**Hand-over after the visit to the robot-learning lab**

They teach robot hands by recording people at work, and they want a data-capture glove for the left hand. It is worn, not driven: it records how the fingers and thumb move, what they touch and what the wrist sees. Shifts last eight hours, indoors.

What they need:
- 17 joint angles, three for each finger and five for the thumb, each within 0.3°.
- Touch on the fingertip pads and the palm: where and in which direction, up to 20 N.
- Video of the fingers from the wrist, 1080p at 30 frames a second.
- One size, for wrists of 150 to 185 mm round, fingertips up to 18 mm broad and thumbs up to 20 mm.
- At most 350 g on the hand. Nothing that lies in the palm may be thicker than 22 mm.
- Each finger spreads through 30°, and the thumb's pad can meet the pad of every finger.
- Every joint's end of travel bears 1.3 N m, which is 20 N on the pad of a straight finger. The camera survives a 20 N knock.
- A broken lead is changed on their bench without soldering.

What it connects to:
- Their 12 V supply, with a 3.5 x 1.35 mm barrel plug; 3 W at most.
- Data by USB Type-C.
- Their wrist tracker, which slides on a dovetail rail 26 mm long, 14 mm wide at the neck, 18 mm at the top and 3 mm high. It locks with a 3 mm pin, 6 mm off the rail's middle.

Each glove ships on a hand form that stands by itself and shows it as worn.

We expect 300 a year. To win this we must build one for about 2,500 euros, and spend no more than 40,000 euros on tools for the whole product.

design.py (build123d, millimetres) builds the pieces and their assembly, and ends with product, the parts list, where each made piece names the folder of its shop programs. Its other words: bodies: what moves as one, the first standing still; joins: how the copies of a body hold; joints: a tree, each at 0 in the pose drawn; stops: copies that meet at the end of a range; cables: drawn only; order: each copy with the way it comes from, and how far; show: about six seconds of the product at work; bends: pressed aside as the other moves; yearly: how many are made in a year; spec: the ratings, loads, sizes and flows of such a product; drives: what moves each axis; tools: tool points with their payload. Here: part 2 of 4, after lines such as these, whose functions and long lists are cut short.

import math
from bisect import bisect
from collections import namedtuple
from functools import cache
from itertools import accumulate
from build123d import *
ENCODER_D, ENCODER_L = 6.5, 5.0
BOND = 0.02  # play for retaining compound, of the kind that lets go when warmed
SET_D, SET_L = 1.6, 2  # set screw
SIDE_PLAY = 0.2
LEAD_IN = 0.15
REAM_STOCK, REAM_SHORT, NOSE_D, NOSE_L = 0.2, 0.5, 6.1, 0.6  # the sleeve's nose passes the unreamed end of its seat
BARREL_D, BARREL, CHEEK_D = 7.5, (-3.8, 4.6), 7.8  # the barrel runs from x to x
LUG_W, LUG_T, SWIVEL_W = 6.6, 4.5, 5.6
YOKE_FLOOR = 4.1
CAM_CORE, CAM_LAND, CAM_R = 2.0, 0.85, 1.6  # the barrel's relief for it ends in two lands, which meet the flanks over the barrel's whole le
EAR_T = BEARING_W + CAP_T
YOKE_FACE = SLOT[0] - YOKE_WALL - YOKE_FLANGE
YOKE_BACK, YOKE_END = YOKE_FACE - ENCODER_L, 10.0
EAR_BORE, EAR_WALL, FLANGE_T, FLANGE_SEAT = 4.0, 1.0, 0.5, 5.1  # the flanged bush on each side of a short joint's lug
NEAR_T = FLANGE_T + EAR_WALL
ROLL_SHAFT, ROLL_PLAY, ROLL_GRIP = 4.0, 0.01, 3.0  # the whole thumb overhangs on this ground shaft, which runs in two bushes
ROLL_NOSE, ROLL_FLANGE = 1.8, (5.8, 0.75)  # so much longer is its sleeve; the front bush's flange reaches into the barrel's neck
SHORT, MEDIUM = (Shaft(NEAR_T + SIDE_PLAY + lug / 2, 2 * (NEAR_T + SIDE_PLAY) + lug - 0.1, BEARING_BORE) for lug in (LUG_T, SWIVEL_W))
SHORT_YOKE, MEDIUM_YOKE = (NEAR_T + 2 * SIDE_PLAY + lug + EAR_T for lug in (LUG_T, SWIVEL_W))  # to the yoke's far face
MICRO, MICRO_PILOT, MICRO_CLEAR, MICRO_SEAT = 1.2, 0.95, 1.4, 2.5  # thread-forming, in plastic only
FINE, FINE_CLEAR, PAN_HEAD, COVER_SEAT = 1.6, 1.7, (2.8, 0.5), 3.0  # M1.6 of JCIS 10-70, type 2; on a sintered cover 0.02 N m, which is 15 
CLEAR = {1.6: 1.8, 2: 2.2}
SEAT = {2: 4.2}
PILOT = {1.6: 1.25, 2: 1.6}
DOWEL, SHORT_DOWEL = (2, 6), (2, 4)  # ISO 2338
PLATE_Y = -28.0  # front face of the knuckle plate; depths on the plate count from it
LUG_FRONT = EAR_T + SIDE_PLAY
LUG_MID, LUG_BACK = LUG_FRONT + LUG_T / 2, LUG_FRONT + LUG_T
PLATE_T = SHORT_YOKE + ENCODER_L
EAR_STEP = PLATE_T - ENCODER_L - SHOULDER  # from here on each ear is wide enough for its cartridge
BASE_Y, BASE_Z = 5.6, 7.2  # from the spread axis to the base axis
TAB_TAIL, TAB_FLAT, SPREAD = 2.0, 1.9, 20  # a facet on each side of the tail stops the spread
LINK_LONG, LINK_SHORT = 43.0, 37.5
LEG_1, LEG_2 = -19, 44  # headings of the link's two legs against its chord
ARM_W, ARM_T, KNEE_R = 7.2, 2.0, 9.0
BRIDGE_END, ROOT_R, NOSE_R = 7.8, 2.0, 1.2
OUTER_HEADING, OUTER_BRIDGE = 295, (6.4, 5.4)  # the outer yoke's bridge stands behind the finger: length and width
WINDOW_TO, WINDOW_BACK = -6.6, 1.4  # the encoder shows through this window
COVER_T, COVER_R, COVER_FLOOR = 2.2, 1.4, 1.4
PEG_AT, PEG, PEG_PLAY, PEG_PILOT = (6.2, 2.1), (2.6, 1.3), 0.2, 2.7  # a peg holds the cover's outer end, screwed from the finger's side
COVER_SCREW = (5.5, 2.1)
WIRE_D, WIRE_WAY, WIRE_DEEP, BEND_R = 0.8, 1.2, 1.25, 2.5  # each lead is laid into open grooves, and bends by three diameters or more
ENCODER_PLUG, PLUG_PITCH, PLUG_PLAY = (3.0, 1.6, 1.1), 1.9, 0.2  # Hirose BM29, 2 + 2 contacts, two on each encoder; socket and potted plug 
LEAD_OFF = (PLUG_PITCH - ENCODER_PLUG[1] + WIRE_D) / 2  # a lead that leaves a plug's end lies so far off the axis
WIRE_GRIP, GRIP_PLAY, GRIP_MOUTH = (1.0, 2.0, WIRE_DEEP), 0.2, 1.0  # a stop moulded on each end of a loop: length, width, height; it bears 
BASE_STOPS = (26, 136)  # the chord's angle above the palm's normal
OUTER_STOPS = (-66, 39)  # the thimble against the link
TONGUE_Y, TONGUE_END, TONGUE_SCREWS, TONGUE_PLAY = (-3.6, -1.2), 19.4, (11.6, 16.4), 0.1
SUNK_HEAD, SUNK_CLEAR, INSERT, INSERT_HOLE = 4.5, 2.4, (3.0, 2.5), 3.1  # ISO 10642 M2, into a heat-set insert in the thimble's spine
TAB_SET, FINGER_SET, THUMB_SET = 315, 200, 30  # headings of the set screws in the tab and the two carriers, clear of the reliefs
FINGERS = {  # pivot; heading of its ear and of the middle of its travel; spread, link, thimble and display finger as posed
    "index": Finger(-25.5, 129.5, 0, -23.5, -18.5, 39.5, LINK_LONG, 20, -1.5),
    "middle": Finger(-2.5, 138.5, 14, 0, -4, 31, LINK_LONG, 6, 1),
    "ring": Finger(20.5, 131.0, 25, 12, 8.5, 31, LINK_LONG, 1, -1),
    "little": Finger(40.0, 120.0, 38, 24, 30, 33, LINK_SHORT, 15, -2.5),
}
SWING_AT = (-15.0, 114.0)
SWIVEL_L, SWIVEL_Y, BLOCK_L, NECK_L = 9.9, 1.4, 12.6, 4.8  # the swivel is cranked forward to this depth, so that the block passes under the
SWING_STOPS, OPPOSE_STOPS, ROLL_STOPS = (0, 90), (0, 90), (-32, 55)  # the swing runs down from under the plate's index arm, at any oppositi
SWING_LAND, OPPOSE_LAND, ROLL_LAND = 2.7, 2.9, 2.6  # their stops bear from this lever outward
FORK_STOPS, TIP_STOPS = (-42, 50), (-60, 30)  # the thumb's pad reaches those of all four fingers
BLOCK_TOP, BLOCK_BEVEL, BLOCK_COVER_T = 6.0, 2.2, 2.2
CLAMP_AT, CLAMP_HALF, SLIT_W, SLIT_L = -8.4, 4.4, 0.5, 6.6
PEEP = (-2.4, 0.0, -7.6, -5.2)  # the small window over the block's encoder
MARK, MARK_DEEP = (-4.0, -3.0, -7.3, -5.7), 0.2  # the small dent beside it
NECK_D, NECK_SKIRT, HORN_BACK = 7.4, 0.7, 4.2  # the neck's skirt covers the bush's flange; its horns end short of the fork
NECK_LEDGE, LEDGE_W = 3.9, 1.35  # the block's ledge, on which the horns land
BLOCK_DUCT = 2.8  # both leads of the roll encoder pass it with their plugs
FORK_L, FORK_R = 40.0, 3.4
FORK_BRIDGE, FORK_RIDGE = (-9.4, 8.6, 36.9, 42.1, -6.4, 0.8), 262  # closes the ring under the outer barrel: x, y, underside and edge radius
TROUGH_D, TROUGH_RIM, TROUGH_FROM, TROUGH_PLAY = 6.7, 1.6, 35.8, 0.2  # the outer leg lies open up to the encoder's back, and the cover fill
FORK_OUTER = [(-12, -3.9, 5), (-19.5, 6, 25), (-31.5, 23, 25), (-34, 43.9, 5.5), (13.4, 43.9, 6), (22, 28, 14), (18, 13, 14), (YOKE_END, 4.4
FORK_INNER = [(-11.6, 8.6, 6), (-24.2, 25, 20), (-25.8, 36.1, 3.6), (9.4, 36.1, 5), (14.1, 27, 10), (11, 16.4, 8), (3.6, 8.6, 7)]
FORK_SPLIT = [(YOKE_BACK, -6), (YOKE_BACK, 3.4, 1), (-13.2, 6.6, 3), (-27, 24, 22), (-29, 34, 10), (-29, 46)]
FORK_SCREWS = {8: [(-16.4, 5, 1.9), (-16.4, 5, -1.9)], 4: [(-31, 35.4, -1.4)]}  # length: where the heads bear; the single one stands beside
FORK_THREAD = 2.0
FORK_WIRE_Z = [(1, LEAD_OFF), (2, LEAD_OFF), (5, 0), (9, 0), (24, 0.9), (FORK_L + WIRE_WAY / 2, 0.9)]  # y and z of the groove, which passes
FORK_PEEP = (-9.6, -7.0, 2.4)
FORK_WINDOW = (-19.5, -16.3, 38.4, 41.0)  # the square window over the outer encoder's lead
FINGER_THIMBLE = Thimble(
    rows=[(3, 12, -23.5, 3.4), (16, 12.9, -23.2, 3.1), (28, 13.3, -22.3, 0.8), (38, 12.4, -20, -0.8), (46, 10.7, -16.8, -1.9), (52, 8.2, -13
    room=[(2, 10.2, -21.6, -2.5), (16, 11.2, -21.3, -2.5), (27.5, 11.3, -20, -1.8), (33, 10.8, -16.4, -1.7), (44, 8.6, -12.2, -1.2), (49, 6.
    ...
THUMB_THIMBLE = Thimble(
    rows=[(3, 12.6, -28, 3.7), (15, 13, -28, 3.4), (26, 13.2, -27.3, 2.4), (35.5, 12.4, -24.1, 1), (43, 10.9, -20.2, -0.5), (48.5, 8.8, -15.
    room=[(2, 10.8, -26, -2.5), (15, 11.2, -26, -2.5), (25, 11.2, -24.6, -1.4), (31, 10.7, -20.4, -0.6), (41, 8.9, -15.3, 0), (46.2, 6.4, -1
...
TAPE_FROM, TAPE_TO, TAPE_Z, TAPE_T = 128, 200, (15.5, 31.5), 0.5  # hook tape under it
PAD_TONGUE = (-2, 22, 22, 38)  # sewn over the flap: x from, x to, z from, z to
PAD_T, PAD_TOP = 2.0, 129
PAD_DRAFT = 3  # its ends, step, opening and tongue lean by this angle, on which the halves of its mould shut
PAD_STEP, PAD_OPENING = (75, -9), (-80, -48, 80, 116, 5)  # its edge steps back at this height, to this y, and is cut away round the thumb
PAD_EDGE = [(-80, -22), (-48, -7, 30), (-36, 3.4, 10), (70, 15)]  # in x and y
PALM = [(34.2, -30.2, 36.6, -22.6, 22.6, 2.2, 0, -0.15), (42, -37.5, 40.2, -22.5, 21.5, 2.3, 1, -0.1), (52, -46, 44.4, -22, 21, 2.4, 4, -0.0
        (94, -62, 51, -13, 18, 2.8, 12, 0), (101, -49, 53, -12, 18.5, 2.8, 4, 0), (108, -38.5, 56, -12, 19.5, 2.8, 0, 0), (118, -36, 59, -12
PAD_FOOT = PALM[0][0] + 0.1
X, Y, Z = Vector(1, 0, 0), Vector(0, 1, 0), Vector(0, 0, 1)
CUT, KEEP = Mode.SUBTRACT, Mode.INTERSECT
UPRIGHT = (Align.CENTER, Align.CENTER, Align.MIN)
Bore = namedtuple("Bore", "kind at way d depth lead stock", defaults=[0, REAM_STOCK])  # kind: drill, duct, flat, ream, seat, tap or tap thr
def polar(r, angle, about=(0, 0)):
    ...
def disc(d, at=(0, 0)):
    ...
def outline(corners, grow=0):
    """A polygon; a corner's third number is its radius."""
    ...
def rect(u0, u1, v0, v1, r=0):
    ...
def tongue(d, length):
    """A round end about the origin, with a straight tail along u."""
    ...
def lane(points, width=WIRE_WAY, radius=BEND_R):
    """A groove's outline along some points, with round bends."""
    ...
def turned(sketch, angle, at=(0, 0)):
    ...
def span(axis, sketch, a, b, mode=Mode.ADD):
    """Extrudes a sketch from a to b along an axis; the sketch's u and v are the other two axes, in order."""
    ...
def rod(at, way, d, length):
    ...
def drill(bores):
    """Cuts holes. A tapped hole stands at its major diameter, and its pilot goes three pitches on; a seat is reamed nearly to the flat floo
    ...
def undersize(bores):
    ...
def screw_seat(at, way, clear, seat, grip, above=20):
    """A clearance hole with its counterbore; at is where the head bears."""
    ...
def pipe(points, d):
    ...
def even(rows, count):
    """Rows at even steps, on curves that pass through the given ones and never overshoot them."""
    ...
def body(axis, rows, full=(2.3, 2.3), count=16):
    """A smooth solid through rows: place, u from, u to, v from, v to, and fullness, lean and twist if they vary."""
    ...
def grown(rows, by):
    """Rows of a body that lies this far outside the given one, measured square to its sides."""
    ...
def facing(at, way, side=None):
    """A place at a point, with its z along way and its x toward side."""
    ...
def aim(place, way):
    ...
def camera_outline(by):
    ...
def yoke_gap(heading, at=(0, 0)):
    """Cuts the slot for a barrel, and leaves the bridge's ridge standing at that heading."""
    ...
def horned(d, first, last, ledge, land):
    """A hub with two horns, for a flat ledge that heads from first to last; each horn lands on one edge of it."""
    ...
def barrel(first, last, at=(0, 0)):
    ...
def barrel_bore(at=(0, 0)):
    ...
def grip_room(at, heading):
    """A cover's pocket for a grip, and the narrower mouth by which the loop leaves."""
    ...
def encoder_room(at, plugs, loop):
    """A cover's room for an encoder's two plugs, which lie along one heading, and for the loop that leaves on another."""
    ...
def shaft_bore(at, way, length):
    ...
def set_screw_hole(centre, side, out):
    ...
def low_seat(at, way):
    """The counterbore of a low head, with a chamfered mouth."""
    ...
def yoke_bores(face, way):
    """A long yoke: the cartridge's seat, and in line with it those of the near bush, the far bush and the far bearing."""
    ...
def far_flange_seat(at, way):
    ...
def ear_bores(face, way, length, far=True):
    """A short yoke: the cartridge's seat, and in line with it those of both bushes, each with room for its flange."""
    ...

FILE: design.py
# ================================================================ finger chain
TAB_SIDE, FINGER_SIDE, THUMB_SIDE = (Vector(0, *polar(1, heading)) for heading in (TAB_SET, FINGER_SET, THUMB_SET))
TAB_BORES = [
    barrel_bore((BASE_Y, BASE_Z)),
    shaft_bore((0, LUG_BACK, 0), -Y, LUG_T),
    Bore("tap through", (LUG_W / 2, LUG_MID, 0), -X, SET_D, LUG_W),
    set_screw_hole((0, BASE_Y, BASE_Z), TAB_SIDE, BARREL_D / 2),
]


def make_finger_tab(bores=TAB_BORES):
    """Spreads between the plate's ears and carries the base barrel."""
    with BuildPart() as p:
        side = [(TAB_FLAT, -TAB_TAIL), (LUG_W / 2, (LUG_W / 2 - TAB_FLAT) * math.tan(math.radians(SPREAD)) - TAB_TAIL), (LUG_W / 2, BASE_Z)]
        span("y", outline([*side, *[(-x, z) for x, z in side[::-1]]]), LUG_FRONT, LUG_BACK)
        barrel(BASE_STOPS[0] + LEG_1, BASE_STOPS[1] + LEG_1, (BASE_Y, BASE_Z))
        drill(bores)
    return p.part


def knee(length):
    return polar(length * math.sin(math.radians(LEG_2)) / math.sin(math.radians(LEG_2 - LEG_1)), LEG_1)


def link_yokes(length):
    """Each yoke's axis, and the heading of its leg."""
    return [((0, 0), LEG_1), ((length, 0), LEG_2 + 180)]


def link_bridges(length):
    """Each yoke's axis, and the heading of its bridge."""
    return [((0, 0), LEG_1), ((length, 0), OUTER_HEADING)]


def in_yoke(yoke, along, across=0):
    return polar(across, yoke[1] + 90, polar(along, yoke[1], yoke[0]))


def leg_strip(length, width, start=0):
    """A strip along both legs of a link, round the knee."""
    first, last = link_yokes(length)
    mitre = width / 2 / math.cos(math.radians(LEG_2 - LEG_1) / 2)
    inner, outer = (polar(s * mitre, (LEG_1 + LEG_2) / 2 + 90, knee(length)) for s in (1, -1))
    return outline([in_yoke(first, start, -width / 2), (*outer, KNEE_R + width / 2), in_yoke(last, start, width / 2), in_yoke(last, start, -width / 2), (*inner, KNEE_R - width / 2), in_yoke(first, start, width / 2)])


def link_outline(length):
    with BuildSketch() as s:
        add(leg_strip(length, ARM_W, 2))
        for at, heading in link_yokes(length):
            add(turned(yoke_outline(), heading, at))
    return s.sketch


def arm_outline(length):
    """The same with a web from the second leg to the outer yoke's bridge."""
    leg, bridge = link_yokes(length)[1], link_bridges(length)[1]
    with BuildSketch() as s:
        add(link_outline(length))
        add(outline([leg[0], in_yoke(leg, BRIDGE_END, ARM_W / 2), in_yoke(bridge, OUTER_BRIDGE[0], -OUTER_BRIDGE[1] / 2)]))
    return s.sketch


def yoke_outline(end=BRIDGE_END, width=ARM_W):
    """The cheek, which narrows to the end of the bridge."""
    lean = math.degrees(math.asin(CHEEK_D / 2 / math.hypot(end, width / 2)) - math.atan2(width / 2, end))
    with BuildSketch() as s:
        with BuildLine():
            ThreePointArc(polar(CHEEK_D / 2, 90 - lean), (-CHEEK_D / 2, 0), polar(CHEEK_D / 2, lean - 90))
            Polyline(polar(CHEEK_D / 2, lean - 90), (end, -width / 2), (end, width / 2), polar(CHEEK_D / 2, 90 - lean))
        make_face()
    return s.sketch


def yoke_head(*bridge):
    """Both cheeks and the bridge, along x, with the bridge toward +y."""
    with BuildPart() as p:
        span("x", yoke_outline(*bridge), YOKE_BACK, YOKE_END)
        fillet(p.faces().sort_by(Axis.X)[-1].edges(), NOSE_R)
    return p.part


def root_blend():
    """From the base yoke's bridge into the arm."""
    u, v = YOKE_BACK + ARM_T + ROOT_R, BRIDGE_END + ROOT_R
    with BuildPart() as p:
        span("z", rect(u - ROOT_R, u, BRIDGE_END, v) - disc(2 * ROOT_R, (u, v)), -ARM_W / 2, ARM_W / 2)
    return p.part


def cover_fixings(length):
    """The cover's two screws at the base yoke."""
    return [in_yoke(link_yokes(length)[0], COVER_SCREW[0], side * COVER_SCREW[1]) for side in (1, -1)]


def cover_peg(length, x):
    return Vector(YOKE_BACK + x, *in_yoke(link_yokes(length)[1], *PEG_AT))


def link_encoders(length):
    """Each encoder's axis, and the headings of its plugs and of its loop."""
    return [((0, 0), LEG_1, LEG_1 - 90), ((length, 0), LEG_2 + 90, LEG_2)]


def link_bores(length):
    return [*[Bore("tap", (YOKE_BACK, *at), X, FINE, 3.5) for at in cover_fixings(length)], *[b for at, _ in link_yokes(length) for b in yoke_bores((YOKE_FACE, *at), X)],
            Bore("flat", cover_peg(length, 0), X, PEG[0] + PEG_PLAY, PEG[1]), Bore("drill", cover_peg(length, 0), X, MICRO_CLEAR, ARM_T)]


def make_link(length, bores):
    """Runs from the base yoke past the finger's side to the outer yoke behind it."""
    with BuildPart() as p:
        span("x", arm_outline(length), YOKE_BACK, YOKE_BACK + ARM_T)
        add(Rot(LEG_1, 0, 0) * root_blend())
        for (at, heading), bridge in zip(link_bridges(length), ((), OUTER_BRIDGE)):
            add(Pos(0, *at) * Rot(heading, 0, 0) * yoke_head(*bridge))
            yoke_gap(heading, at)
        for at, heading in link_yokes(length):
            span("x", turned(rect(-9, WINDOW_BACK, -9, 9), heading, at), YOKE_BACK - 1, WINDOW_TO, CUT)
        drill(bores)
    return p.part


def make_long_link(bores=link_bores(LINK_LONG)):
    return make_link(LINK_LONG, bores)


def make_short_link(bores=link_bores(LINK_SHORT)):
    return make_link(LINK_SHORT, bores)


def cover_bores(length):
    return [Bore("drill", Vector(YOKE_BACK - COVER_FLOOR, *at), X, FINE_CLEAR, COVER_FLOOR) for at in cover_fixings(length)]


def peg_pilot(length):
    return Bore("duct", cover_peg(length, PEG[1]), -X, MICRO_PILOT, PEG_PILOT)


TO_MIDDLE = [(ENCODER_PLUG[0] / 2, LEAD_OFF), (2.1, LEAD_OFF), (4, 0)]  # a lead's way from a plug's end to the middle of its groove


def make_link_cover(length):
    """Closes the backs of both encoders and the lead's groove, keeps four plugs in, and holds a grip at each end."""
    room = YOKE_BACK - WIRE_DEEP, YOKE_BACK
    with BuildPart() as p:
        span("x", link_outline(length), YOKE_BACK - COVER_T, YOKE_BACK)
        fillet(p.faces().sort_by(Axis.X)[0].edges(), COVER_R)
        span("x", leg_strip(length, WIRE_WAY), *room, CUT)
        span("x", turned(lane(TO_MIDDLE), LEG_1), *room, CUT)
        for encoder in link_encoders(length):
            span("x", encoder_room(*encoder), *room, CUT)
        add(rod(cover_peg(length, 0), X, *PEG))
        drill([Bore("flat", b.at, -X, COVER_SEAT, COVER_T) for b in cover_bores(length)] + undersize([*cover_bores(length), peg_pilot(length)]))
    return p.part


def make_long_cover():
    return make_link_cover(LINK_LONG)


def make_short_cover():
    return make_link_cover(LINK_SHORT)


def carrier_bores(side):
    return [barrel_bore(), set_screw_hole((0, 0, 0), side, BARREL_D / 2),
            *[Bore("drill", (0, TONGUE_Y[0], z), Y, SUNK_CLEAR, TONGUE_Y[1] - TONGUE_Y[0], (SUNK_HEAD - SUNK_CLEAR) / 2) for z in TONGUE_SCREWS]]


def make_carrier(first, last, bores):
    """The outer barrel, with a tongue that two screws draw into a groove of the thimble's spine."""
    with BuildPart() as p:
        span("x", rect(*TONGUE_Y, 0, TONGUE_END), -LUG_W / 2, LUG_W / 2)
        barrel(first, last)
        drill(bores)
    return p.part


def make_finger_carrier(bores=carrier_bores(FINGER_SIDE)):
    return make_carrier(OUTER_HEADING - OUTER_STOPS[1], OUTER_HEADING - OUTER_STOPS[0], bores)


def make_thumb_carrier(bores=carrier_bores(THUMB_SIDE)):
    return make_carrier(FORK_RIDGE - TIP_STOPS[1], FORK_RIDGE - TIP_STOPS[0], bores)


# ================================================================ thimbles
def mirrored(rows, inset=0):
    return [(z - inset * (z > 40) * (z - 40) / (rows[-1][0] - 40), inset - w, w - inset, front + inset, back - inset) for z, w, front, back in rows]


@cache
def thimble_body(thumb):
    return body("z", mirrored((THUMB_THIMBLE if thumb else FINGER_THIMBLE).rows), THIMBLE_FULL)


def facet(t, k=0):
    """A sensor board's seat: z points out of the pad, y toward the tip."""
    return Pos(0, *t.facets[k][:2]) * Rot(90 - t.facets[k][2], 0, 0)


def on_facet(place, sketch, z0, z1, mode=CUT):
    extrude(place * Pos(0, 0, z0) * sketch, amount=z1 - z0, dir=aim(place, Z), mode=mode)


def below_mouth(t, inside=0):
    return outline([(10, -60), (10, t.mouth[0] + inside - 10 * t.mouth[1]), (-35, t.mouth[0] + inside + 35 * t.mouth[1]), (-35, -60)])


def pad_side(t):
    return outline([(-40, t.skin[0][1]), *t.skin, (-40, t.skin[-1][1])])


@cache
def skin_room(thumb):
    """All that lies on the pad side of the shell's core."""
    t = THUMB_THIMBLE if thumb else FINGER_THIMBLE
    with BuildPart() as core:
        add(body("z", mirrored(t.rows, SKIN_T), THIMBLE_FULL))
        for k, sensor in enumerate(SENSORS):
            on_facet(facet(t, k), rect(-20, 20, sensor.outline[0][1] - 0.2 - 3 * k, 30), 0, 12)
        if thumb:
            span("z", rect(-20, 20, -20, 20), THUMB_CROWN, 60, CUT)
    with BuildPart() as p:
        span("x", pad_side(t), -20, 20)
        add(core.part, mode=CUT)
    return p.part


def make_shell(thumb):
    """The carrier's tongue lies in a groove of the spine, whose walls take side loads. Once the leads are in, their grooves and the windows are filled flush with a silicone that peels out."""
    t = THUMB_THIMBLE if thumb else FINGER_THIMBLE
    wire = t.groove[-1][0] - SPINE_WIRE_W / 2, t.groove[-1][0] + SPINE_WIRE_W / 2
    with BuildPart() as p:
        add(thimble_body(thumb))
        add(skin_room(thumb), mode=CUT)
        add(body("z", mirrored(t.room), (2.3, 2.4)), mode=CUT)
        span("x", below_mouth(t), -20, 20, CUT)
        span("x", outline(t.window), -20, 20, CUT)
        if t.spring:
            span("y", rect(*WINDOW_CORNERS) - rect(-SPRING_W / 2, SPRING_W / 2, 0, 60), -8, 8, CUT)
            span("x", outline(t.spring), -SPRING_W / 2, SPRING_W / 2)
        span("y", rect(-LUG_W / 2 - TONGUE_PLAY, LUG_W / 2 + TONGUE_PLAY, 0, TONGUE_END + 0.2), -6, TONGUE_Y[1], CUT)
        span("y", rect(*wire, 0, SPINE_WIRE_TOP), -6, SPINE_WIRE_Y, CUT)
        span("x", below_mouth(t, SPINE_WIRE_W) & rect(-2, 9, 0, 20), *wire, CUT)
        drill([Bore("flat", (0, TONGUE_Y[1], z), Y, INSERT[0], INSERT_HOLE) for z in TONGUE_SCREWS])
        drill([Bore("flat", Vector(at) - Y * 2, Y, DIMPLE[0], DIMPLE[1] + 2) for at in t.dimples])
        for k, at in ((0, PAD_SOCKET), *enumerate(sensor.lead for sensor in SENSORS)):
            on_facet(facet(t, k), Pos(*at) * rect(-LEAD_WINDOW[0] / 2, LEAD_WINDOW[0] / 2, -LEAD_WINDOW[1] / 2, LEAD_WINDOW[1] / 2), -2.6, 0.1)
        on_facet(facet(t), Pos(*PAD_SOCKET) * rect(0, GROOVE_OPEN, -LEAD_WINDOW[1] / 2, LEAD_WINDOW[1] / 2), -2.6, 0.1)
        on_facet(facet(t), rect(-SPINE_WIRE_W / 2, SPINE_WIRE_W / 2, PAD_LEAD[1], 11), -2.6, 0.1)
        add(pipe(t.groove, GROOVE_D), mode=CUT)
    return p.part


def make_finger_shell():
    return make_shell(False)


def make_thumb_shell():
    return make_shell(True)


def cells(place, spots):
    """Pockets for each Hall chip and its capacitor, and the hole in which its magnet is pressed; a silicone plug fills the hole behind it."""
    wide, long, high = CAPACITOR_ROOM
    for at in spots:
        on_facet(place * Pos(*at), rect(-CELL_W / 2, CELL_W / 2, -CELL_W / 2, CELL_W / 2), -0.1, CELL_H)
        on_facet(place * Pos(*at), rect(-wide / 2, wide / 2, 0, CAPACITOR_AT + long / 2), -0.1, high)
        on_facet(place * Pos(*at), disc(DOT_HOLE), 0, DOT_AT + DOT_T)


def make_skin(thumb):
    """Bonded to the shell and the boards all over, out to its rim, with primer and silicone adhesive."""
    t = THUMB_THIMBLE if thumb else FINGER_THIMBLE
    with BuildPart() as p:
        add(thimble_body(thumb))
        add(skin_room(thumb), mode=KEEP)
        span("x", below_mouth(t), -20, 20, CUT)
        span("x", outline(t.window), -20, 20, CUT)
        for k, sensor in enumerate(SENSORS):
            on_facet(facet(t, k), outline(sensor.outline, 0.1), -0.1, TIP_BOARD_T)
            cells(facet(t, k) * Pos(0, 0, TIP_BOARD_T), sensor.cells)
    return p.part


def make_finger_skin():
    return make_skin(False)


def make_thumb_skin():
    return make_skin(True)


def make_fingertip_board():
    with BuildPart() as p:
        span("z", outline(PAD_BOARD), 0, TIP_BOARD_T)
    return p.part


def make_tip_board():
    with BuildPart() as p:
        span("z", outline(TIP_BOARD), 0, TIP_BOARD_T)
    return p.part


# ================================================================ thumb chain
SWIVEL_BORES = [
    shaft_bore((-SWIVEL_L, 0, SWIVEL_W / 2), -Z, SWIVEL_W),
    shaft_bore((0, LUG_BACK - SWIVEL_Y, 0), -Y, LUG_T),
    set_screw_hole((-SWIVEL_L, 0, 0), Y, BARREL_D / 2),
    set_screw_hole((0, LUG_MID - SWIVEL_Y, 0), -Z, SWIVEL_W / 2),
]


def make_thumb_swivel(bores=SWIVEL_BORES):
    """Swings about y under the retainer, and carries the upright barrel of the opposition, whose horns land on the floor of the block's yoke."""
    front, back, r = LUG_FRONT - SWIVEL_Y, LUG_BACK - SWIVEL_Y, BARREL_D / 2
    crank = [(0, 0), (CHEEK_D / 2, -YOKE_FLOOR), (CHEEK_D / 2, front, CAM_R), (BARREL_D, front), (BARREL_D, back), (CHEEK_D / 2, back), (0, r - 1)]
    with BuildPart() as p:
        span("z", Pos(-SWIVEL_L, 0) * horned(BARREL_D, 180 + OPPOSE_STOPS[0], 180 + OPPOSE_STOPS[1], YOKE_FLOOR, OPPOSE_LAND), -SWIVEL_W / 2, SWIVEL_W / 2)
        span("z", Pos(-SWIVEL_L, 0) * outline(crank), -SWIVEL_W / 2, SWIVEL_W / 2)
        span("y", turned(tongue(SWIVEL_W, SWIVEL_L - BARREL_D), 180), front, back)
        drill(bores)
    return p.part


BLOCK_GAP = SWIVEL_W / 2 + SIDE_PLAY
BLOCK_BOTTOM = -MEDIUM.screw - ENCODER_L
ROLL_BACK = -BLOCK_L + ENCODER_L + ROLL_NOSE
BLOCK_WIRE_X, BLOCK_SCREWS, BLOCK_GRIP = -5.9, [(-10.2, 2.1), (-10.2, -2.1)], 1.4
BLOCK_ENCODER, BLOCK_EXIT = ((0, 0), 180, 90), ((WIRE_GRIP[0] - BLOCK_L, 0), 180)  # the opposition's plugs and loop; the grip of the loop to the fork
BLOCK_BORES = [
    *ear_bores((0, 0, -MEDIUM.screw), Z, MEDIUM_YOKE),
    Bore("seat", (-BLOCK_L, 0, 0), X, ENCODER_D, ENCODER_L + ROLL_NOSE),
    Bore("flat", (ROLL_BACK, 0, 0), X, FLANGE_SEAT, WIRE_DEEP),
    Bore("flat", (BLOCK_WIRE_X, 0, BLOCK_BOTTOM), Z, BLOCK_DUCT, -BLOCK_BOTTOM - 2, 2 * LEAD_IN),
    *[Bore("tap", (*at, BLOCK_BOTTOM), Z, FINE, 3.2) for at in BLOCK_SCREWS],
    *[b for z in (CLAMP_HALF, -CLAMP_HALF) for b in (
        low_seat((CLAMP_AT, -CHEEK_D / 2, z), Y),
        Bore("drill", (CLAMP_AT, -CHEEK_D / 2, z), Y, FINE_CLEAR, CHEEK_D / 2 - 0.4),
        Bore("tap through", (CLAMP_AT, -CHEEK_D / 2, z), Y, FINE, CHEEK_D))],
]
BLOCK_COVER_BORES = [Bore("drill", Vector(*at, BLOCK_BOTTOM - BLOCK_GRIP), Z, FINE_CLEAR, BLOCK_GRIP) for at in BLOCK_SCREWS]

def make_thumb_block(bores=BLOCK_BORES):
    """The opposition's yoke; two screws close its slit on the roll cartridge."""
    with BuildPart() as p:
        span("z", turned(tongue(CHEEK_D, BLOCK_L), 180), BLOCK_BOTTOM, BLOCK_TOP)
        span("y", rect(-YOKE_FLOOR, 5, MEDIUM_YOKE - MEDIUM.screw, 9), -5, 5, CUT)
        span("y", outline([(-BLOCK_L, BLOCK_TOP - BLOCK_BEVEL), (BLOCK_BEVEL - BLOCK_L, BLOCK_TOP), (-BLOCK_L, BLOCK_TOP)]), -5, 5, CUT)
        span("y", rect(-YOKE_FLOOR, 5, -BLOCK_GAP, BLOCK_GAP), -5, 5, CUT)
        span("y", rect(-BLOCK_L - LEDGE_W, -BLOCK_L, BLOCK_BOTTOM, -NECK_LEDGE), -CHEEK_D / 2, CHEEK_D / 2)
        span("y", rect(*PEEP, 0.5), -5, -2, CUT)
        span("y", rect(*MARK, 0.45), -5, MARK_DEEP - CHEEK_D / 2, CUT)
        span("z", rect(-BLOCK_L - 2, SLIT_L - BLOCK_L, -SLIT_W / 2, SLIT_W / 2), -10, 10, CUT)
        drill(bores)
    return p.part


def make_block_cover():
    room = BLOCK_BOTTOM - WIRE_DEEP, BLOCK_BOTTOM
    with BuildPart() as p:
        span("z", turned(tongue(CHEEK_D, BLOCK_L + LEDGE_W), 180), BLOCK_BOTTOM - BLOCK_COVER_T, BLOCK_BOTTOM)
        fillet(p.faces().sort_by(Axis.Z)[0].edges(), 1.4)
        span("z", encoder_room(*BLOCK_ENCODER), *room, CUT)
        span("z", grip_room(*BLOCK_EXIT), *room, CUT)
        span("z", lane([BLOCK_EXIT[0], (BLOCK_WIRE_X, 0)]), *room, CUT)
        span("z", lane([(BLOCK_WIRE_X - BLOCK_DUCT / 2, 0), (0, 0)], 2 * WIRE_WAY), *room, CUT)
        for at in BLOCK_SCREWS:
            span("z", turned(tongue(COVER_SEAT, 3), math.copysign(90, at[1]), at), BLOCK_BOTTOM - BLOCK_COVER_T, BLOCK_BOTTOM - BLOCK_GRIP, CUT)
        drill(undersize(BLOCK_COVER_BORES))
    return p.part


ROLL_SCREW_Y = ROLL_GRIP / 2 - NECK_L
THUMB_BARREL_BORES = [
    barrel_bore(),
    Bore("flat", (0, -NECK_L - NECK_SKIRT, 0), Y, ROLL_FLANGE[0] + SIDE_PLAY, NECK_SKIRT),
    Bore("seat", (0, -NECK_L, 0), Y, ROLL_SHAFT - ROLL_PLAY + BOND, ROLL_GRIP, LEAD_IN, REAM_STOCK + BOND - ROLL_PLAY),
    set_screw_hole((0, 0, 0), -Z, BARREL_D / 2),
    set_screw_hole((0, ROLL_SCREW_Y, 0), Z, BARREL_D / 2),
]


def make_thumb_barrel(bores=THUMB_BARREL_BORES):
    """Rolls on its neck, whose horns land on the block's ledge, and carries the fork."""
    with BuildPart() as p:
        span("y", horned(NECK_D, -90 - ROLL_STOPS[1], -90 - ROLL_STOPS[0], NECK_LEDGE, ROLL_LAND), -NECK_L - NECK_SKIRT, 0)
        for ends in ((-9, BARREL[0]), (BARREL[1], 9)):
            span("x", rect(-HORN_BACK, 1, -6, 6), *ends, CUT)
        barrel(*FORK_STOPS)
        drill(bores)
    return p.part


@cache
def fork_ring():
    with BuildPart() as p:
        with BuildSketch() as ring:
            add(outline(FORK_OUTER))
            add(outline(FORK_INNER), mode=CUT)
        extrude(amount=CHEEK_D / 2, both=True)
        fillet(p.faces().filter_by(Plane.XY).edges(), FORK_R)
    return p.part


def cover_side():
    return outline([*FORK_SPLIT, (-45, FORK_SPLIT[-1][1]), (-45, FORK_SPLIT[0][1])])


def over_trough():
    return rect(FORK_SPLIT[-1][0], YOKE_BACK, TROUGH_FROM, FORK_SPLIT[-1][1])


TROUGH = Bore("flat", (FORK_SPLIT[-1][0], FORK_L, 0), X, TROUGH_D, YOKE_BACK - FORK_SPLIT[-1][0])
FORK_ENCODERS = [((0, 0), 0, -90), ((FORK_L, 0), -35, 55)]  # in y and z: each axis, and the headings of its plugs and of its loop
FORK_BORES = [
    TROUGH,
    *yoke_bores((YOKE_FACE, 0, 0), X),
    *[b._replace(lead=0) for b in yoke_bores((YOKE_FACE, FORK_L, 0), X)],
    *[Bore("tap", Vector(at) + X * (length - FORK_THREAD), X, FINE, FORK_THREAD + 0.6) for length, seats in FORK_SCREWS.items() for at in seats],
    *[Bore("flat", at, X, CLEAR[FINE], 8 - FORK_THREAD) for at in FORK_SCREWS[8]],
]


def make_thumb_fork(bores=FORK_BORES, opened=True):
    """A closed ring round the thumb, with a yoke at each end."""
    with BuildPart() as p:
        span("z", rect(*FORK_BRIDGE[:4], 2 * FORK_BRIDGE[5]), FORK_BRIDGE[4], 0)
        fillet(p.faces().sort_by(Axis.Z)[0].edges(), FORK_BRIDGE[5])
        add(fork_ring())
        span("z", cover_side(), -5, 5, CUT)
        yoke_gap(0)
        yoke_gap(FORK_RIDGE, (FORK_L, 0))
        span("z", rect(YOKE_BACK - 1, WINDOW_TO, -6, WINDOW_BACK, 1.1), 0.8, 5, CUT)
        span("z", rect(*FORK_PEEP[:2], FORK_L - 5, FORK_L + 5), FORK_PEEP[2], 5, CUT)
        if opened:
            span("z", over_trough(), TROUGH_RIM, 5, CUT)
        drill(bores)
    return p.part


FORK_COVER_BORES = [Bore("drill", Vector(at), X, FINE_CLEAR, length - 1) for length, seats in FORK_SCREWS.items() for at in seats]


def fork_groove():
    """The lead's way along the cover's inner face."""
    with BuildPart() as p:
        span("z", lane([corner[:2] for corner in FORK_SPLIT], 2 * WIRE_DEEP + 0.2, 5), -5, 5)
        span("x", outline([*[(y, z - WIRE_WAY / 2) for y, z in FORK_WIRE_Z], *[(y, z + WIRE_WAY / 2) for y, z in FORK_WIRE_Z[::-1]]]), -40, 0, KEEP)
    return p.part


def make_fork_cover():
    """Runs round the corner; its tongue slides into the trough, whose rims hold it down."""
    with BuildPart() as leg:
        add(fork_ring())
        span("z", over_trough(), TROUGH_RIM, 5, KEEP)
        add(rod(TROUGH.at, X, TROUGH_D - 2 * TROUGH_PLAY, TROUGH.depth))
    with BuildPart() as p:
        add(fork_ring())
        span("z", cover_side(), -5, 5, KEEP)
        add(leg.part)
        add(fork_groove(), mode=CUT)
        span("z", lane([(YOKE_BACK, FORK_L), (TROUGH.at[0] - WIRE_DEEP / 2, FORK_L), (TROUGH.at[0] - WIRE_DEEP / 2, FORK_L - BEND_R - 0.1)]) & over_trough(), -5, FORK_WIRE_Z[-1][1] + WIRE_WAY / 2, CUT)
        span("z", rect(*FORK_WINDOW, 0.6), FORK_WIRE_Z[-1][1], 5, CUT)
        for encoder in FORK_ENCODERS:
            span("x", encoder_room(*encoder), YOKE_BACK - WIRE_DEEP, YOKE_BACK, CUT)
        drill([Bore("flat", b.at, -X, COVER_SEAT, 12) for b in FORK_COVER_BORES] + undersize(FORK_COVER_BORES))
    return p.part


# ================================================================ knuckle plate; y = 0 is its front face
SPREAD_FLOOR = TAB_FLAT * math.sin(math.radians(SPREAD)) + TAB_TAIL * math.cos(math.radians(SPREAD))
REAR = LUG_BACK + SIDE_PLAY
RIM_HEADING = math.degrees(math.atan2(RIM[0][1] - RIM[-1][1], RIM[0][0] - RIM[-1][0]))
FOOT_WALL = BAY[-1][1] - RIM[-1][1]
COVER_SCREWS = [*BACK_SCREWS, *[in_yoke(((f.x, f.z), -90 - f.ear), *EAR_SCREW) for f in FINGERS.values()]]


def ears(d):
    return [turned(tongue(d, EAR_L), -90 - f.ear, (f.x, f.z)) for f in FINGERS.values()]


def plate_outline():
    with BuildSketch() as s:
        add(outline(RIM))
        add(outline(INDEX_ARM))
    return s.sketch


def back_outline():
    with BuildSketch() as s:
        add(plate_outline())
        for ear in ears(REAR_EAR_D):
            add(ear)
        add(disc(BOSS_D, SWING_AT))
    return s.sketch


def retainer_outline():
    with BuildSketch() as s:
        add(outline(RETAINER))
        add(disc(BOSS_D, SWING_AT))
    return s.sketch


def swivel_room():
    """The swivel's neck meets one wall at each end of the swing."""
    with BuildSketch() as s:
        add(disc(2 * math.hypot(SWIVEL_W / 2, SWING_LAND), SWING_AT))
        for stop in SWING_STOPS:
            add(turned(rect(0, 9, -SWIVEL_W / 2, SWIVEL_W / 2), 180 + stop, SWING_AT))
        add(turned(rect(0, 9, 0, 9), 180 + SWING_STOPS[0], SWING_AT))
    return s.sketch


def spread_slot(f):
    with BuildSketch() as s:
        with Locations((0, SLOT_CUTTER / 2 - SPREAD_FLOOR)):
            SlotCenterToCenter(SLOT_SWEEP, SLOT_CUTTER)
    return turned(s.sketch, -f.middle, (f.x, f.z))


def bead_path(edge, start, end):
    """The line of the cutter that undercuts the pad's pocket along one of its edges."""
    a, b = (Vector(*PAD[k % len(PAD)][:2]) for k in (edge, edge + 1))
    inward = (b - a).normalized().cross(Z) * (PAD_LIP - BEAD_H + BEAD_CUTTER / 2)
    return [tuple(a + (b - a) * part + inward)[:2] for part in (start, end)]


def beads():
    with BuildSketch() as s:
        for a, b in (bead_path(*bead) for bead in BEADS):
            SlotCenterPoint(((a[0] + b[0]) / 2, (a[1] + b[1]) / 2), b, BEAD_CUTTER)
    return s.sketch


PLATE_BORES = [
    *[b for f in FINGERS.values() for b in ear_bores((f.x, SHORT_YOKE, f.z), -Y, SHORT_YOKE)],
    *ear_bores((SWING_AT[0], SHORT_YOKE, SWING_AT[1]), -Y, NEAR_T, False),
    *[Bore("tap", (x, EAR_T, z), Y, FINE, 3.4) for x, z in RETAINER_SCREWS],
    *[Bore("seat", (x, EAR_T, z), Y, SHORT_DOWEL[0], SHORT_DOWEL[1] - RETAINER_PIN_IN) for x, z in RETAINER_PINS],
    *[Bore("tap", (x, PLATE_T, z), -Y, 1.6, 3.8) for x, z in COVER_SCREWS],
    *[Bore("tap through", (x, COLLECTOR_AT, z), -Y, 1.6, COLLECTOR_AT - PALM_FLOOR) for x, z in COLLECTOR_SCREWS],
    *[Bore("tap through", (x, FOOT_SCREW_Y - PLATE_Y, RIM[-1][1]), Z, 2, FOOT_WALL) for x in FOOT_SCREWS],
    *[Bore("ream", (x, FOOT_SCREW_Y - PLATE_Y, RIM[-1][1]), Z, DOWEL[0], FOOT_WALL, LEAD_IN) for x in FOOT_PINS],
]


def seam(a, b):
    """A V in the rim's face, as a pointed cutter leaves it."""
    start, end = (Vector(x, -RIM_H, z) for x, z in (a, b))
    with BuildPart() as p:
        extrude(Plane(start, x_dir=Y, z_dir=end - start) * outline([(SEAM_W / 2, 0), (-SEAM_W / 2, SEAM_W), (-SEAM_W / 2, -SEAM_W)]), amount=math.dist(a, b), dir=end - start)
    return p.part


def make_knuckle_plate(bores=PLATE_BORES, seams=EAR_SEAMS):
    with BuildPart() as p:
        span("y", plate_outline(), 0, PLATE_T)
        span("y", outline(RIM), -RIM_H, 0)
        for ear in ears(EAR_W):
            span("y", ear, 0, EAR_STEP)
        span("y", back_outline(), EAR_STEP, PLATE_T)
        span("y", disc(BOSS_D, SWING_AT), REAR, EAR_STEP)
        for f in FINGERS.values():
            span("y", spread_slot(f), EAR_T, REAR, CUT)
        span("y", rect(*ARM_NOTCH[:2], 115, ARM_NOTCH[2], 1.6), 0, ARM_NOTCH[3], CUT)
        span("y", outline(RECESS), 0, EAR_T, CUT)
        span("y", swivel_room(), 0, REAR, CUT)
        span("y", outline(PAD, -PAD_LIP), -RIM_H, PALM_FLOOR, CUT)
        span("y", turned(rect(-RIM_NOTCH[2] / 2, RIM_NOTCH[2] / 2, -3, 3), RIM_HEADING, RIM_NOTCH[:2]), -RIM_H, 0, CUT)
        span("y", beads(), *BEAD_Y, CUT)
        span("y", outline(BAY), BAY_FLOOR, PLATE_T, CUT)
        for ledge in LEDGES:
            span("y", rect(*ledge, 1.8) & outline(BAY), BAY_FLOOR, COLLECTOR_AT)
        span("y", turned(rect(-4, 4, -2, 2, 1.9), 0, PALM_LEAD), PALM_FLOOR, BAY_FLOOR, CUT)
        span("y", turned(rect(-8, 4, -1.8, 1.8), TRUNK_NOTCH[2], TRUNK_NOTCH[:2]), TRUNK_NOTCH[3], PLATE_T, CUT)
        for ends in seams:
            add(seam(*ends), mode=CUT)
        drill(bores)
    return p.part


RETAINER_BORES = [
    far_flange_seat((SWING_AT[0], 0, SWING_AT[1]), Y),
    Bore("ream", (SWING_AT[0], 0, SWING_AT[1]), Y, EAR_BORE, EAR_T),
    *[b for x, z in RETAINER_SCREWS for b in (low_seat((x, 0, z), Y), Bore("drill", (x, 0, z), Y, CLEAR[FINE], EAR_T))],
    *[Bore("seat", (x, EAR_T, z), -Y, SHORT_DOWEL[0] + BOND, RETAINER_PIN_IN + 0.1) for x, z in RETAINER_PINS],
]


def make_thumb_retainer(bores=RETAINER_BORES):
    with BuildPart() as p:
        span("y", retainer_outline(), 0, EAR_T)
        drill(bores)
    return p.part


# Each digit's first encoder: its axis, and the headings of its plugs and of its loop.
PLATE_ENCODERS = {**{name: ((f.x, f.z), -90 - f.ear, 180 - f.ear) for name, f in FINGERS.items()}, "thumb": (SWING_AT, 90, 180)}
LANE_TURNS = {"index": 5.6, "middle": 7, "ring": 6.6, "little": 7.2, "thumb": 6.2}  # so far from it, its lead turns toward the collector
DIVE = (4.2, 2.2)  # so far before its plug it starts down into the bay, and arrives


def before_plug(name, by):
    x, z, heading = SOCKETS[name]
    return polar(SENSOR_SOCKET[1] / 2 + SENSOR_PLUG[1] + by, heading, (x, z))


def plate_lane(name):
    at, plugs, loop = PLATE_ENCODERS[name]
    return [*[polar(-LEAD_OFF, loop, polar(along, plugs, at)) for along in (ENCODER_PLUG[0] / 2, LANE_TURNS[name])], before_plug(name, DIVE[0])]


PLATE_COVER_BORES = [Bore("drill", Vector(x, PLATE_T + BACK_GRIP, z), -Y, BACK_CLEAR, BACK_GRIP) for x, z in COVER_SCREWS]


def make_plate_cover():
    """Closes the bay and the encoders' backs, and keeps their plugs in. Each loop's grip lies behind two shoulders, with a screw beside it."""
    with BuildPart() as p:
        span("y", back_outline(), PLATE_T, PLATE_T + BACK_T)
        room = PLATE_T, PLATE_T + WIRE_DEEP
        span("y", outline(BAY), *room, CUT)
        for name, encoder in PLATE_ENCODERS.items():
            span("y", encoder_room(*encoder), *room, CUT)
            span("y", lane(plate_lane(name)), *room, CUT)
        drill([Bore("flat", b.at, Y, BACK_SEAT, BACK_T) for b in PLATE_COVER_BORES] + PLATE_COVER_BORES)
    return p.part


# Boards on the plate lie in x and z; their parts face the palm's skin or the plate's cover.
PALM_BOARD_AT = facing((0, PALM_FLOOR, 0), -Y, X)
COLLECTOR_PLACE = facing((0, COLLECTOR_AT + COLLECTOR_T, 0), -Y, X)


def make_palm_board():
    with BuildPart() as p:
        span("z", outline(PAD, -PAD_LIP - 0.2), 0, PALM_BOARD_T)
    return p.part


def make_palm_skin():
    """Bonded to the board, the pocket and the rim all over, with primer and silicone adhesive; the barbs keep its edge from peeling."""
    with BuildPart() as p:
        span("y", outline(PAD), -PAD_H, -RIM_H)
        fillet(p.faces().sort_by(Axis.Y)[0].edges(), PAD_R)
        span("y", outline(PAD, -PAD_BOND - PAD_LIP), -RIM_H, PALM_FLOOR - PALM_BOARD_T)
        span("y", beads(), *BEAD_Y)
        cells(PALM_BOARD_AT * Pos(0, 0, PALM_BOARD_T), PALM_CELLS)
    return p.part


COLLECTOR_SLOT = (PALM_LEAD[0] + 2, PALM_LEAD[1])


def make_collector_board():
    with BuildPart() as p:
        span("z", outline(BAY, -0.4), 0, COLLECTOR_T)
        drill([Bore("drill", (*at, 0), Z, CLEAR[1.6], COLLECTOR_T) for at in COLLECTOR_SCREWS])
        drill([Bore("drill", (*COLLECTOR_SLOT, 0), Z, PALM_HOLE, COLLECTOR_T)])
    return p.part


# ================================================================ bridge, housing and camera arm, in the product's frame
BRIDGE_BACK = BRIDGE[-1][0]
TRUNK_SLOPE = (Vector(TRUNK[1]) - Vector(TRUNK[0])).normalized()
BRIDGE_BORES = [
    *[b for x, z in WING_SCREWS for b in (Bore("flat", (x, BRIDGE_BACK, z), -Y, WING_SLEEVE[1], SLEEVE_IN), Bore("tap", (x, BRIDGE_BACK, z), -Y, 2, 6.4))],
    Bore("duct", TRUNK[2], -Y, TRUNK_WAY - 0.2, math.dist(*TRUNK[1:]) + 0.5),
    Bore("duct", Vector(TRUNK[0]) - TRUNK_SLOPE * 6.5, TRUNK_SLOPE, TRUNK_WAY, math.dist(*TRUNK[:2]) + 5.7),
    *[b for x in FOOT_SCREWS for b in screw_seat((x, FOOT_SCREW_Y, RIM[-1][1] - FOOT_GRIP), Z, CLEAR[2], SEAT[2], FOOT_GRIP, 2.4)],
    *[Bore("ream", (x, FOOT_SCREW_Y, RIM[-1][1]), -Z, DOWEL[0] + BOND, RIM[-1][1] - FOOT[1][1] + 0.4) for x in FOOT_PINS],
]


def plate_room(stock):
    """The plate's end with play all round, but for the sole."""
    with BuildSketch() as s:
        add(outline([*RIM[:3], (RIM[3][0] + 0.9, RIM[3][1] + 4.7), *RIM[4:]], CAST_PLAY))
        add(rect(0, SOLE_END, FOOT[1][1], BAY[-1][1]))
        add(rect(0, 60, FOOT[1][1], RIM[-1][1] + stock), mode=CUT)
    return s.sketch


def make_side_bridge(bores=BRIDGE_BORES, stock=0):
    """Joins the knuckle plate to the back housing round the edge of the hand; the trunk runs inside it."""
    with BuildPart() as flange:
        span("z", outline(FLANGE), 60, 100)
        span("y", outline(FLANGE_FACE), 0, BRIDGE_BACK, KEEP)
    with BuildPart() as p:
        span("y", outline(FOOT), *FOOT_Y)
        fillet(p.faces().sort_by(Axis.Y)[0].edges(), FOOT_R)
        add(body("y", BRIDGE, (2.6, 2.6)))
        add(body("x", FOOT_BLEND, (2.6, 2.6), 8))
        add(body("z", BRIDGE_HORN, (3, 3), 9))
        add(flange.part)
        span("y", plate_room(stock), PLATE_Y, PLATE_Y + PLATE_T + BACK_T + CAST_PLAY, CUT)
        span("x", rect(*TRUNK_MOUTH), FOOT_PINS[1], TRUNK[0][0], CUT)
        span("z", rect(40, 70, -20, 20), 60, BRIDGE_SOLE, CUT)
        drill(bores)
    return p.part


def make_trunk_liner():
    """Sleeving, as it lies in the bridge's two ducts."""
    with BuildPart() as p:
        with BuildLine():
            path = FilletPolyline(*TRUNK, radius=4)
        with BuildSketch(Plane(path @ 0, z_dir=path % 0)):
            Circle(TRUNK_LINER[1] / 2)
            Circle(TRUNK_LINER[0] / 2, mode=CUT)
        sweep()
    return p.part


@cache
def padded_hand():
    return body("z", grown(even(PALM, 22), PAD_T), count=22)


HOUSING_PILOTS = [  # drilled to size after sintering
    *[Bore("duct", (x, CASE_TOP, z), -Y, PILOT[2], 6) for x, z in LID_SCREWS],
    *[Bore("duct", (x, MAIN_Y, z), -Y, PILOT[2], 4.3) for x, z in MAIN_SCREWS],
    *[Bore("duct", (x, HOOK_SCREW_Y, CASE[2]), Z, PILOT[2], 6) for x in HOOK_SCREWS],
    *[Bore("duct", (x, HOOK_SCREW_Y, CASE[2]), Z, DOWEL[0], DOWEL[1] / 2) for x in HOOK_PINS],
    *[Bore("drill", (x, BRIDGE_BACK, z), Y, WING_SLEEVE[1], WING_GRIP) for x, z in WING_SCREWS],
]


def plug_room():
    """Both plugs' overmoulds reach their sockets."""
    top = MAIN_Y + MAIN_T
    span("x", Pos(top + USB[1] / 2, USB_Z) * rect(-USB_BOOT[1] / 2, USB_BOOT[1] / 2, -USB_BOOT[0] / 2, USB_BOOT[0] / 2, 1), CASE[0] - 1, CASE[0] + USB_SETBACK, CUT)
    span("x", disc(JACK_BOOT, (top + JACK[1] / 2, JACK_Z)), CASE[0] - 1, CASE[0] + JACK_SETBACK, CUT)


def make_back_housing():
    x0, x1, z0, z1 = CASE
    with BuildPart() as p:
        span("y", rect(*CASE, CASE_R), CASE_BASE, CASE_TOP)
        add(body("z", WING, (2.8, 2.4), 12))
        add(padded_hand(), mode=CUT)
        span("x", rect(-9, BRIDGE_BACK, BRIDGE_SOLE - 0.1, 100), 30, 70, CUT)
        span("y", outline(WING_DISH), -9, WING_DISH_Y, CUT)
        span("y", rect(*CUSHION, 4), 0, CUSHION_FLOOR, CUT)
        span("y", rect(x0 + CASE_WALL, x1 - CASE_WALL, z0 + CASE_WALL, z1 - CASE_WALL, CASE_R - CASE_WALL), CASE_FLOOR, CASE_TOP, CUT)
        for x, z in LID_SCREWS:
            span("y", disc(6.4, (x, z)), CASE_FLOOR, CASE_TOP)
        for x, z in MAIN_SCREWS:
            span("y", disc(5, (x, z)), CASE_FLOOR, MAIN_Y)
        span("y", rect(HOOK_PINS[0] - 3, HOOK_PINS[1] + 3, z0 + 1, z0 + 7.5), CASE_FLOOR, CASE_TOP - 1)
        drill([Bore("drill", (HOOK_EXIT, HOOK_SCREW_Y, z0), Z, DUCT_D, CASE_WALL + 1)])
        span("x", rect(MAIN_Y + MAIN_T - 0.3, CASE_TOP + 2, USB_Z - 4.8, USB_Z + 4.8, 1), x0 - 1, x0 + CASE_WALL + 1, CUT)
        span("x", rect(MAIN_Y + MAIN_T + JACK[1] / 2, CASE_TOP, JACK_Z - JACK_BOOT / 2, JACK_Z + JACK_BOOT / 2), x0 - 1, x0 + CASE_WALL, CUT)
        plug_room()
        for middle, wall, count in VENT_ROWS:
            for k in range(count):
                x = middle + (k - (count - 1) / 2) * VENT_PITCH
                span("z", rect(x - VENT_W / 2, x + VENT_W / 2, *VENT_Y, 0.6), wall, wall + CASE_WALL, CUT)
        span("z", lane(WING_DUCT, WING_DUCT_SIZE[0], WING_DUCT_R), TRUNK[2][2] - WING_DUCT_SIZE[1] / 2, TRUNK[2][2] + WING_DUCT_SIZE[1] / 2, CUT)
        drill([Bore("flat", (x, BRIDGE_BACK + WING_GRIP, z), Y, WING_SEAT, 25) for x, z in WING_SCREWS])
        for at in WING_SCREWS[1:]:
            span("y", turned(tongue(WING_SEAT, 8), 0, at), WING_LAND, CASE_TOP, CUT)
        drill(undersize(HOUSING_PILOTS))
    return p.part

def make_housing_lid():
    """With a dovetail rail on which the wrist tracker slides to a stop, a hole for its locking pin, and a saddle for the leads' tie."""
    x, z, length, neck, top, high = DOVETAIL
    roof, end, tie = CASE_TOP + LID_T, z - length / 2, (SADDLE[0] + SADDLE[1]) / 2
    with BuildPart() as p:
        span("y", rect(*CASE, CASE_R), CASE_TOP, roof)
        fillet(p.faces().sort_by(Axis.Y)[-1].edges(), LID_R)
        span("z", outline([(x - neck / 2, roof), (x + neck / 2, roof), (x + top / 2, roof + high, 0.5), (x - top / 2, roof + high, 0.5)]), end, end + length)
        span("y", rect(x - top / 2 - 2, x + top / 2 + 2, end - RAIL_STOP[0], end, 1), roof, roof + RAIL_STOP[1])
        span("y", rect(*SADDLE[:4], 1), roof, roof + SADDLE[4])
        span("z", rect(tie - TIE_WAY[0] / 2, tie + TIE_WAY[0] / 2, roof, roof + TIE_WAY[1]), *SADDLE[2:4], CUT)
        span("x", rect(MAIN_Y + MAIN_T + USB[1] + 0.3, CASE_TOP, USB_Z - 4.5, USB_Z + 4.5), CASE[0], CASE[0] + CASE_WALL)
        plug_room()
        for at in MAIN_SOCKETS.values():
            span("y", disc(16, at[:2]), CASE_TOP, CASE_TOP + 1.8, CUT)
        drill([Bore("drill", (x, roof + high, z + RAIL_PIN_AT), -Y, RAIL_PIN_D, 4)])
        for sx, sz in LID_SCREWS:
            drill(screw_seat((sx, CASE_TOP + 1.2, sz), -Y, CLEAR[2], SEAT[2], 1.2))
    return p.part


MAIN_PLACE = facing((0, MAIN_Y + MAIN_T, 0), -Y, X)


def make_main_board():
    with BuildPart() as p:
        span("z", rect(*MAIN_BOARD, 1), 0, MAIN_T)
        drill([Bore("drill", (*at, 0), Z, CLEAR[2], MAIN_T) for at in MAIN_SCREWS])
    return p.part


HOOK_DUCT = [(LENS_AT[0] + 2, *HOOK[0][1:]), *HOOK[1:-1], (37, 27, 43.4), (HOOK_EXIT + 0.6, HOOK_SCREW_Y - 0.2, 46), (HOOK_EXIT, HOOK_SCREW_Y, CASE[2] + 1)]


ARM_PILOTS = [  # drilled to size after sintering
    *[Bore("duct", (x, HOOK_SCREW_Y, CASE[2]), -Z, DOWEL[0], DOWEL[1] / 2 + 0.3) for x in HOOK_PINS],
    *[Bore("duct", (LENS_AT[0] + x, LENS_AT[1] + y, CAP_TOP), Z, MICRO_PILOT, 3.8) for x, y in CAP_SCREWS],
]


@cache
def camera_form():
    """The hook, flared into the head."""
    x, y = LENS_AT
    with BuildPart() as p:
        with BuildLine():
            path = Spline(*HOOK)
        for k in range(17):
            with BuildSketch(Plane(path @ (k / 16), x_dir=(path % (k / 16)).cross(Z), z_dir=path % (k / 16))):
                flare = max(0, 1 - k / 3.4) ** 1.3
                Ellipse(*[(HOOK_D + (d - HOOK_D) * (0.05 + 0.95 * flare)) / 2 for d in HOOK_FLARE])
        loft()
        add(body("z", [(z, x - a, x + a, y - b, y + b) for z, a, b in CAMERA_HEAD], (3, 3), 9))
    return p.part


def under_head(by=0):
    return Pos(*LENS_AT) * rect(-10, CAP_END + by, -10, 10)


def make_camera_arm():
    """Hooks round the wrist, clear of the band, and holds the camera under the palm."""
    x, y = LENS_AT
    with BuildPart() as p:
        add(camera_form())
        span("z", rect(*HOOK_FOOT[:4], 3), HOOK_FOOT[4], CASE[2])
        add(pipe(HOOK_DUCT, DUCT_D), mode=CUT)
        span("z", Pos(x, y) * camera_outline(CAMERA_PLAY), 20, CAMERA_Z + CAMERA_H, CUT)
        span("z", Pos(x, y) * rect(0, CAMERA_W / 2 + LEAD_SLOT[1], -LEAD_SLOT[0] / 2, LEAD_SLOT[0] / 2), 20, HOOK[0][2], CUT)
        span("z", under_head(CAMERA_PLAY), 20, CAP_TOP, CUT)
        drill([Bore("drill", (x, y, CAMERA_HEAD[-1][0]), -Z, LENS_D + 2 * CAMERA_PLAY, 2)])
        for sx in HOOK_SCREWS:
            drill(screw_seat((sx, HOOK_SCREW_Y, CASE[2] - HOOK_GRIP), Z, CLEAR[2], SEAT[2], HOOK_GRIP, 10))
        drill(undersize(ARM_PILOTS))
    return p.part


CAP_SEATS = [(LENS_AT[0] + x, LENS_AT[1] + y, CAP_TOP - CAP_GRIP) for x, y in CAP_SCREWS]


def make_camera_cap():
    """Closes the head from below, flush all round, and takes a knock on the lens."""
    with BuildPart() as p:
        add(camera_form())
        span("z", under_head(), 20, CAP_TOP, KEEP)
        span("z", Pos(*LENS_AT) * camera_outline(CAMERA_PLAY), CAMERA_Z - PAD_SEAT, CAP_TOP, CUT)
        for at in CAP_SEATS:
            drill(screw_seat(at, Z, MICRO_CLEAR, MICRO_SEAT, CAP_GRIP))
    return p.part


def make_camera_pad():
    """Drawn as it sits, squeezed to its gap; it presses the camera against the head's roof."""
    with BuildPart() as p:
        Box(CAMERA_PAD[0], CAMERA_PAD[0], PAD_SEAT, align=UPRIGHT)
    return p.part


# ================================================================ band, pad and display hand
WRIST_PLACE = Pos(WRIST_X, 0, sum(BAND_Z) / 2) * Rot(0, 0, WRIST_TURN) * Rot(0, WRIST_LEAN, 0)


def oval_arcs(a, b, r):
    """The radius of an oval's sides, and the angle at which they meet its ends."""
    side = ((a - r) ** 2 + b**2 - r**2) / (2 * (b - r))
    return side, math.degrees(math.atan2(side - b, a - r))


WRIST_SIDE_R, WRIST_BLEND = oval_arcs(*WRIST)


def wrist_outline(by, size=WRIST):
    """An oval of four arcs, this far outside the given one."""
    a, b, r = size
    u, v = polar(r + by, oval_arcs(*size)[1], (a - r, 0))
    with BuildSketch() as s:
        with BuildLine():
            for k in (1, -1):
                ThreePointArc((k * u, -v), (k * (a + by), 0), (k * u, v))
                ThreePointArc((-u, k * v), (0, k * (b + by)), (u, k * v))
        make_face()
    return s.sketch


def round_wrist(sketch, z0, z1):
    with BuildPart() as p:
        extrude(WRIST_PLACE * sketch, amount=25, both=True)
        span("z", rect(-60, 60, -40, 40), z0, z1, KEEP)
    return p.part


BAND_END, BAND_BACK = (WRIST[2] - WRIST[0], 0), (0, WRIST[1] - WRIST_SIDE_R)  # the centres of its thumb's end and of its back


def sector(centre, inside, thick, first, last):
    with BuildSketch() as s:
        with BuildLine():
            for r in (inside, inside + thick):
                CenterArc(centre, r, first, last - first)
            for angle in (first, last):
                Line(polar(inside, angle, centre), polar(inside + thick, angle, centre))
        make_face()
    return s.sketch


def make_wrist_band():
    """Its outside is loop pile."""
    with BuildSketch() as s:
        add(wrist_outline(BAND_T))
        add(wrist_outline(0), mode=CUT)
        add(sector(BAND_BACK, WRIST_SIDE_R - 1, BAND_T + 2, *BAND_OPENS), mode=CUT)
    return round_wrist(s.sketch, *BAND_Z)


def make_band_flap():
    """Sewn to one end of the band, it spans the gap and laps over the other."""
    with BuildSketch() as s:
        add(sector(BAND_BACK, WRIST_SIDE_R + BAND_T, BAND_T, WRIST_BLEND, 180 - WRIST_BLEND))
        add(sector(BAND_END, WRIST[2] + BAND_T, BAND_T, 180 - WRIST_BLEND, FLAP_END))
    return round_wrist(s.sketch, *FLAP_Z)


def make_hook_tape():
    """Sewn under the flap's free end; its hooks lie in the band's pile."""
    return round_wrist(sector(BAND_END, WRIST[2] + BAND_T - TAPE_T, TAPE_T, TAPE_FROM, TAPE_TO), *TAPE_Z)


@cache
def bare_hand():
    return body("z", PALM, count=22)


def behind_pad_edge():
    return outline([*PAD_EDGE, (PAD_EDGE[-1][0], 40), (PAD_EDGE[0][0], 40)])


def drafted(way, y, x0, x1, z0, z1, r=0):
    """A block that has these sizes at y, and narrows by the pad's draft along way, which is +y or -y."""
    by = 35 * math.tan(math.radians(PAD_DRAFT))
    with BuildPart() as p:
        extrude(Pos(Y * y - way * 35) * (Plane.XZ * rect(x0 - by, x1 + by, z0 - by, z1 + by, r and r + by)), amount=70, dir=way, taper=PAD_DRAFT)
    return p.part


def pad_length():
    return drafted(Y, 0, -90, 90, PAD_FOOT, PAD_TOP)


def pad_step():
    with BuildPart() as p:
        add(drafted(Y, PAD_STEP[1], -90, PAD_OPENING[1], PAD_STEP[0], 150))
        span("z", rect(-100, 0, PAD_STEP[1], 40), 0, 160, CUT)
    return p.part


def pad_opening():
    return drafted(-Y, 0, *PAD_OPENING)


def pad_tongue(by):
    """The back of the wrist, this far outside the band's inside, over the tongue's width."""
    with BuildPart() as p:
        add(round_wrist(wrist_outline(by), BAND_Z[0], PAD_TONGUE[3] + 2))
        add(drafted(Y, WRIST[1] + 2 * BAND_T, *PAD_TONGUE), mode=KEEP)
        span("z", rect(-40, 40, 0, 40), 0, 50, KEEP)
    return p.part
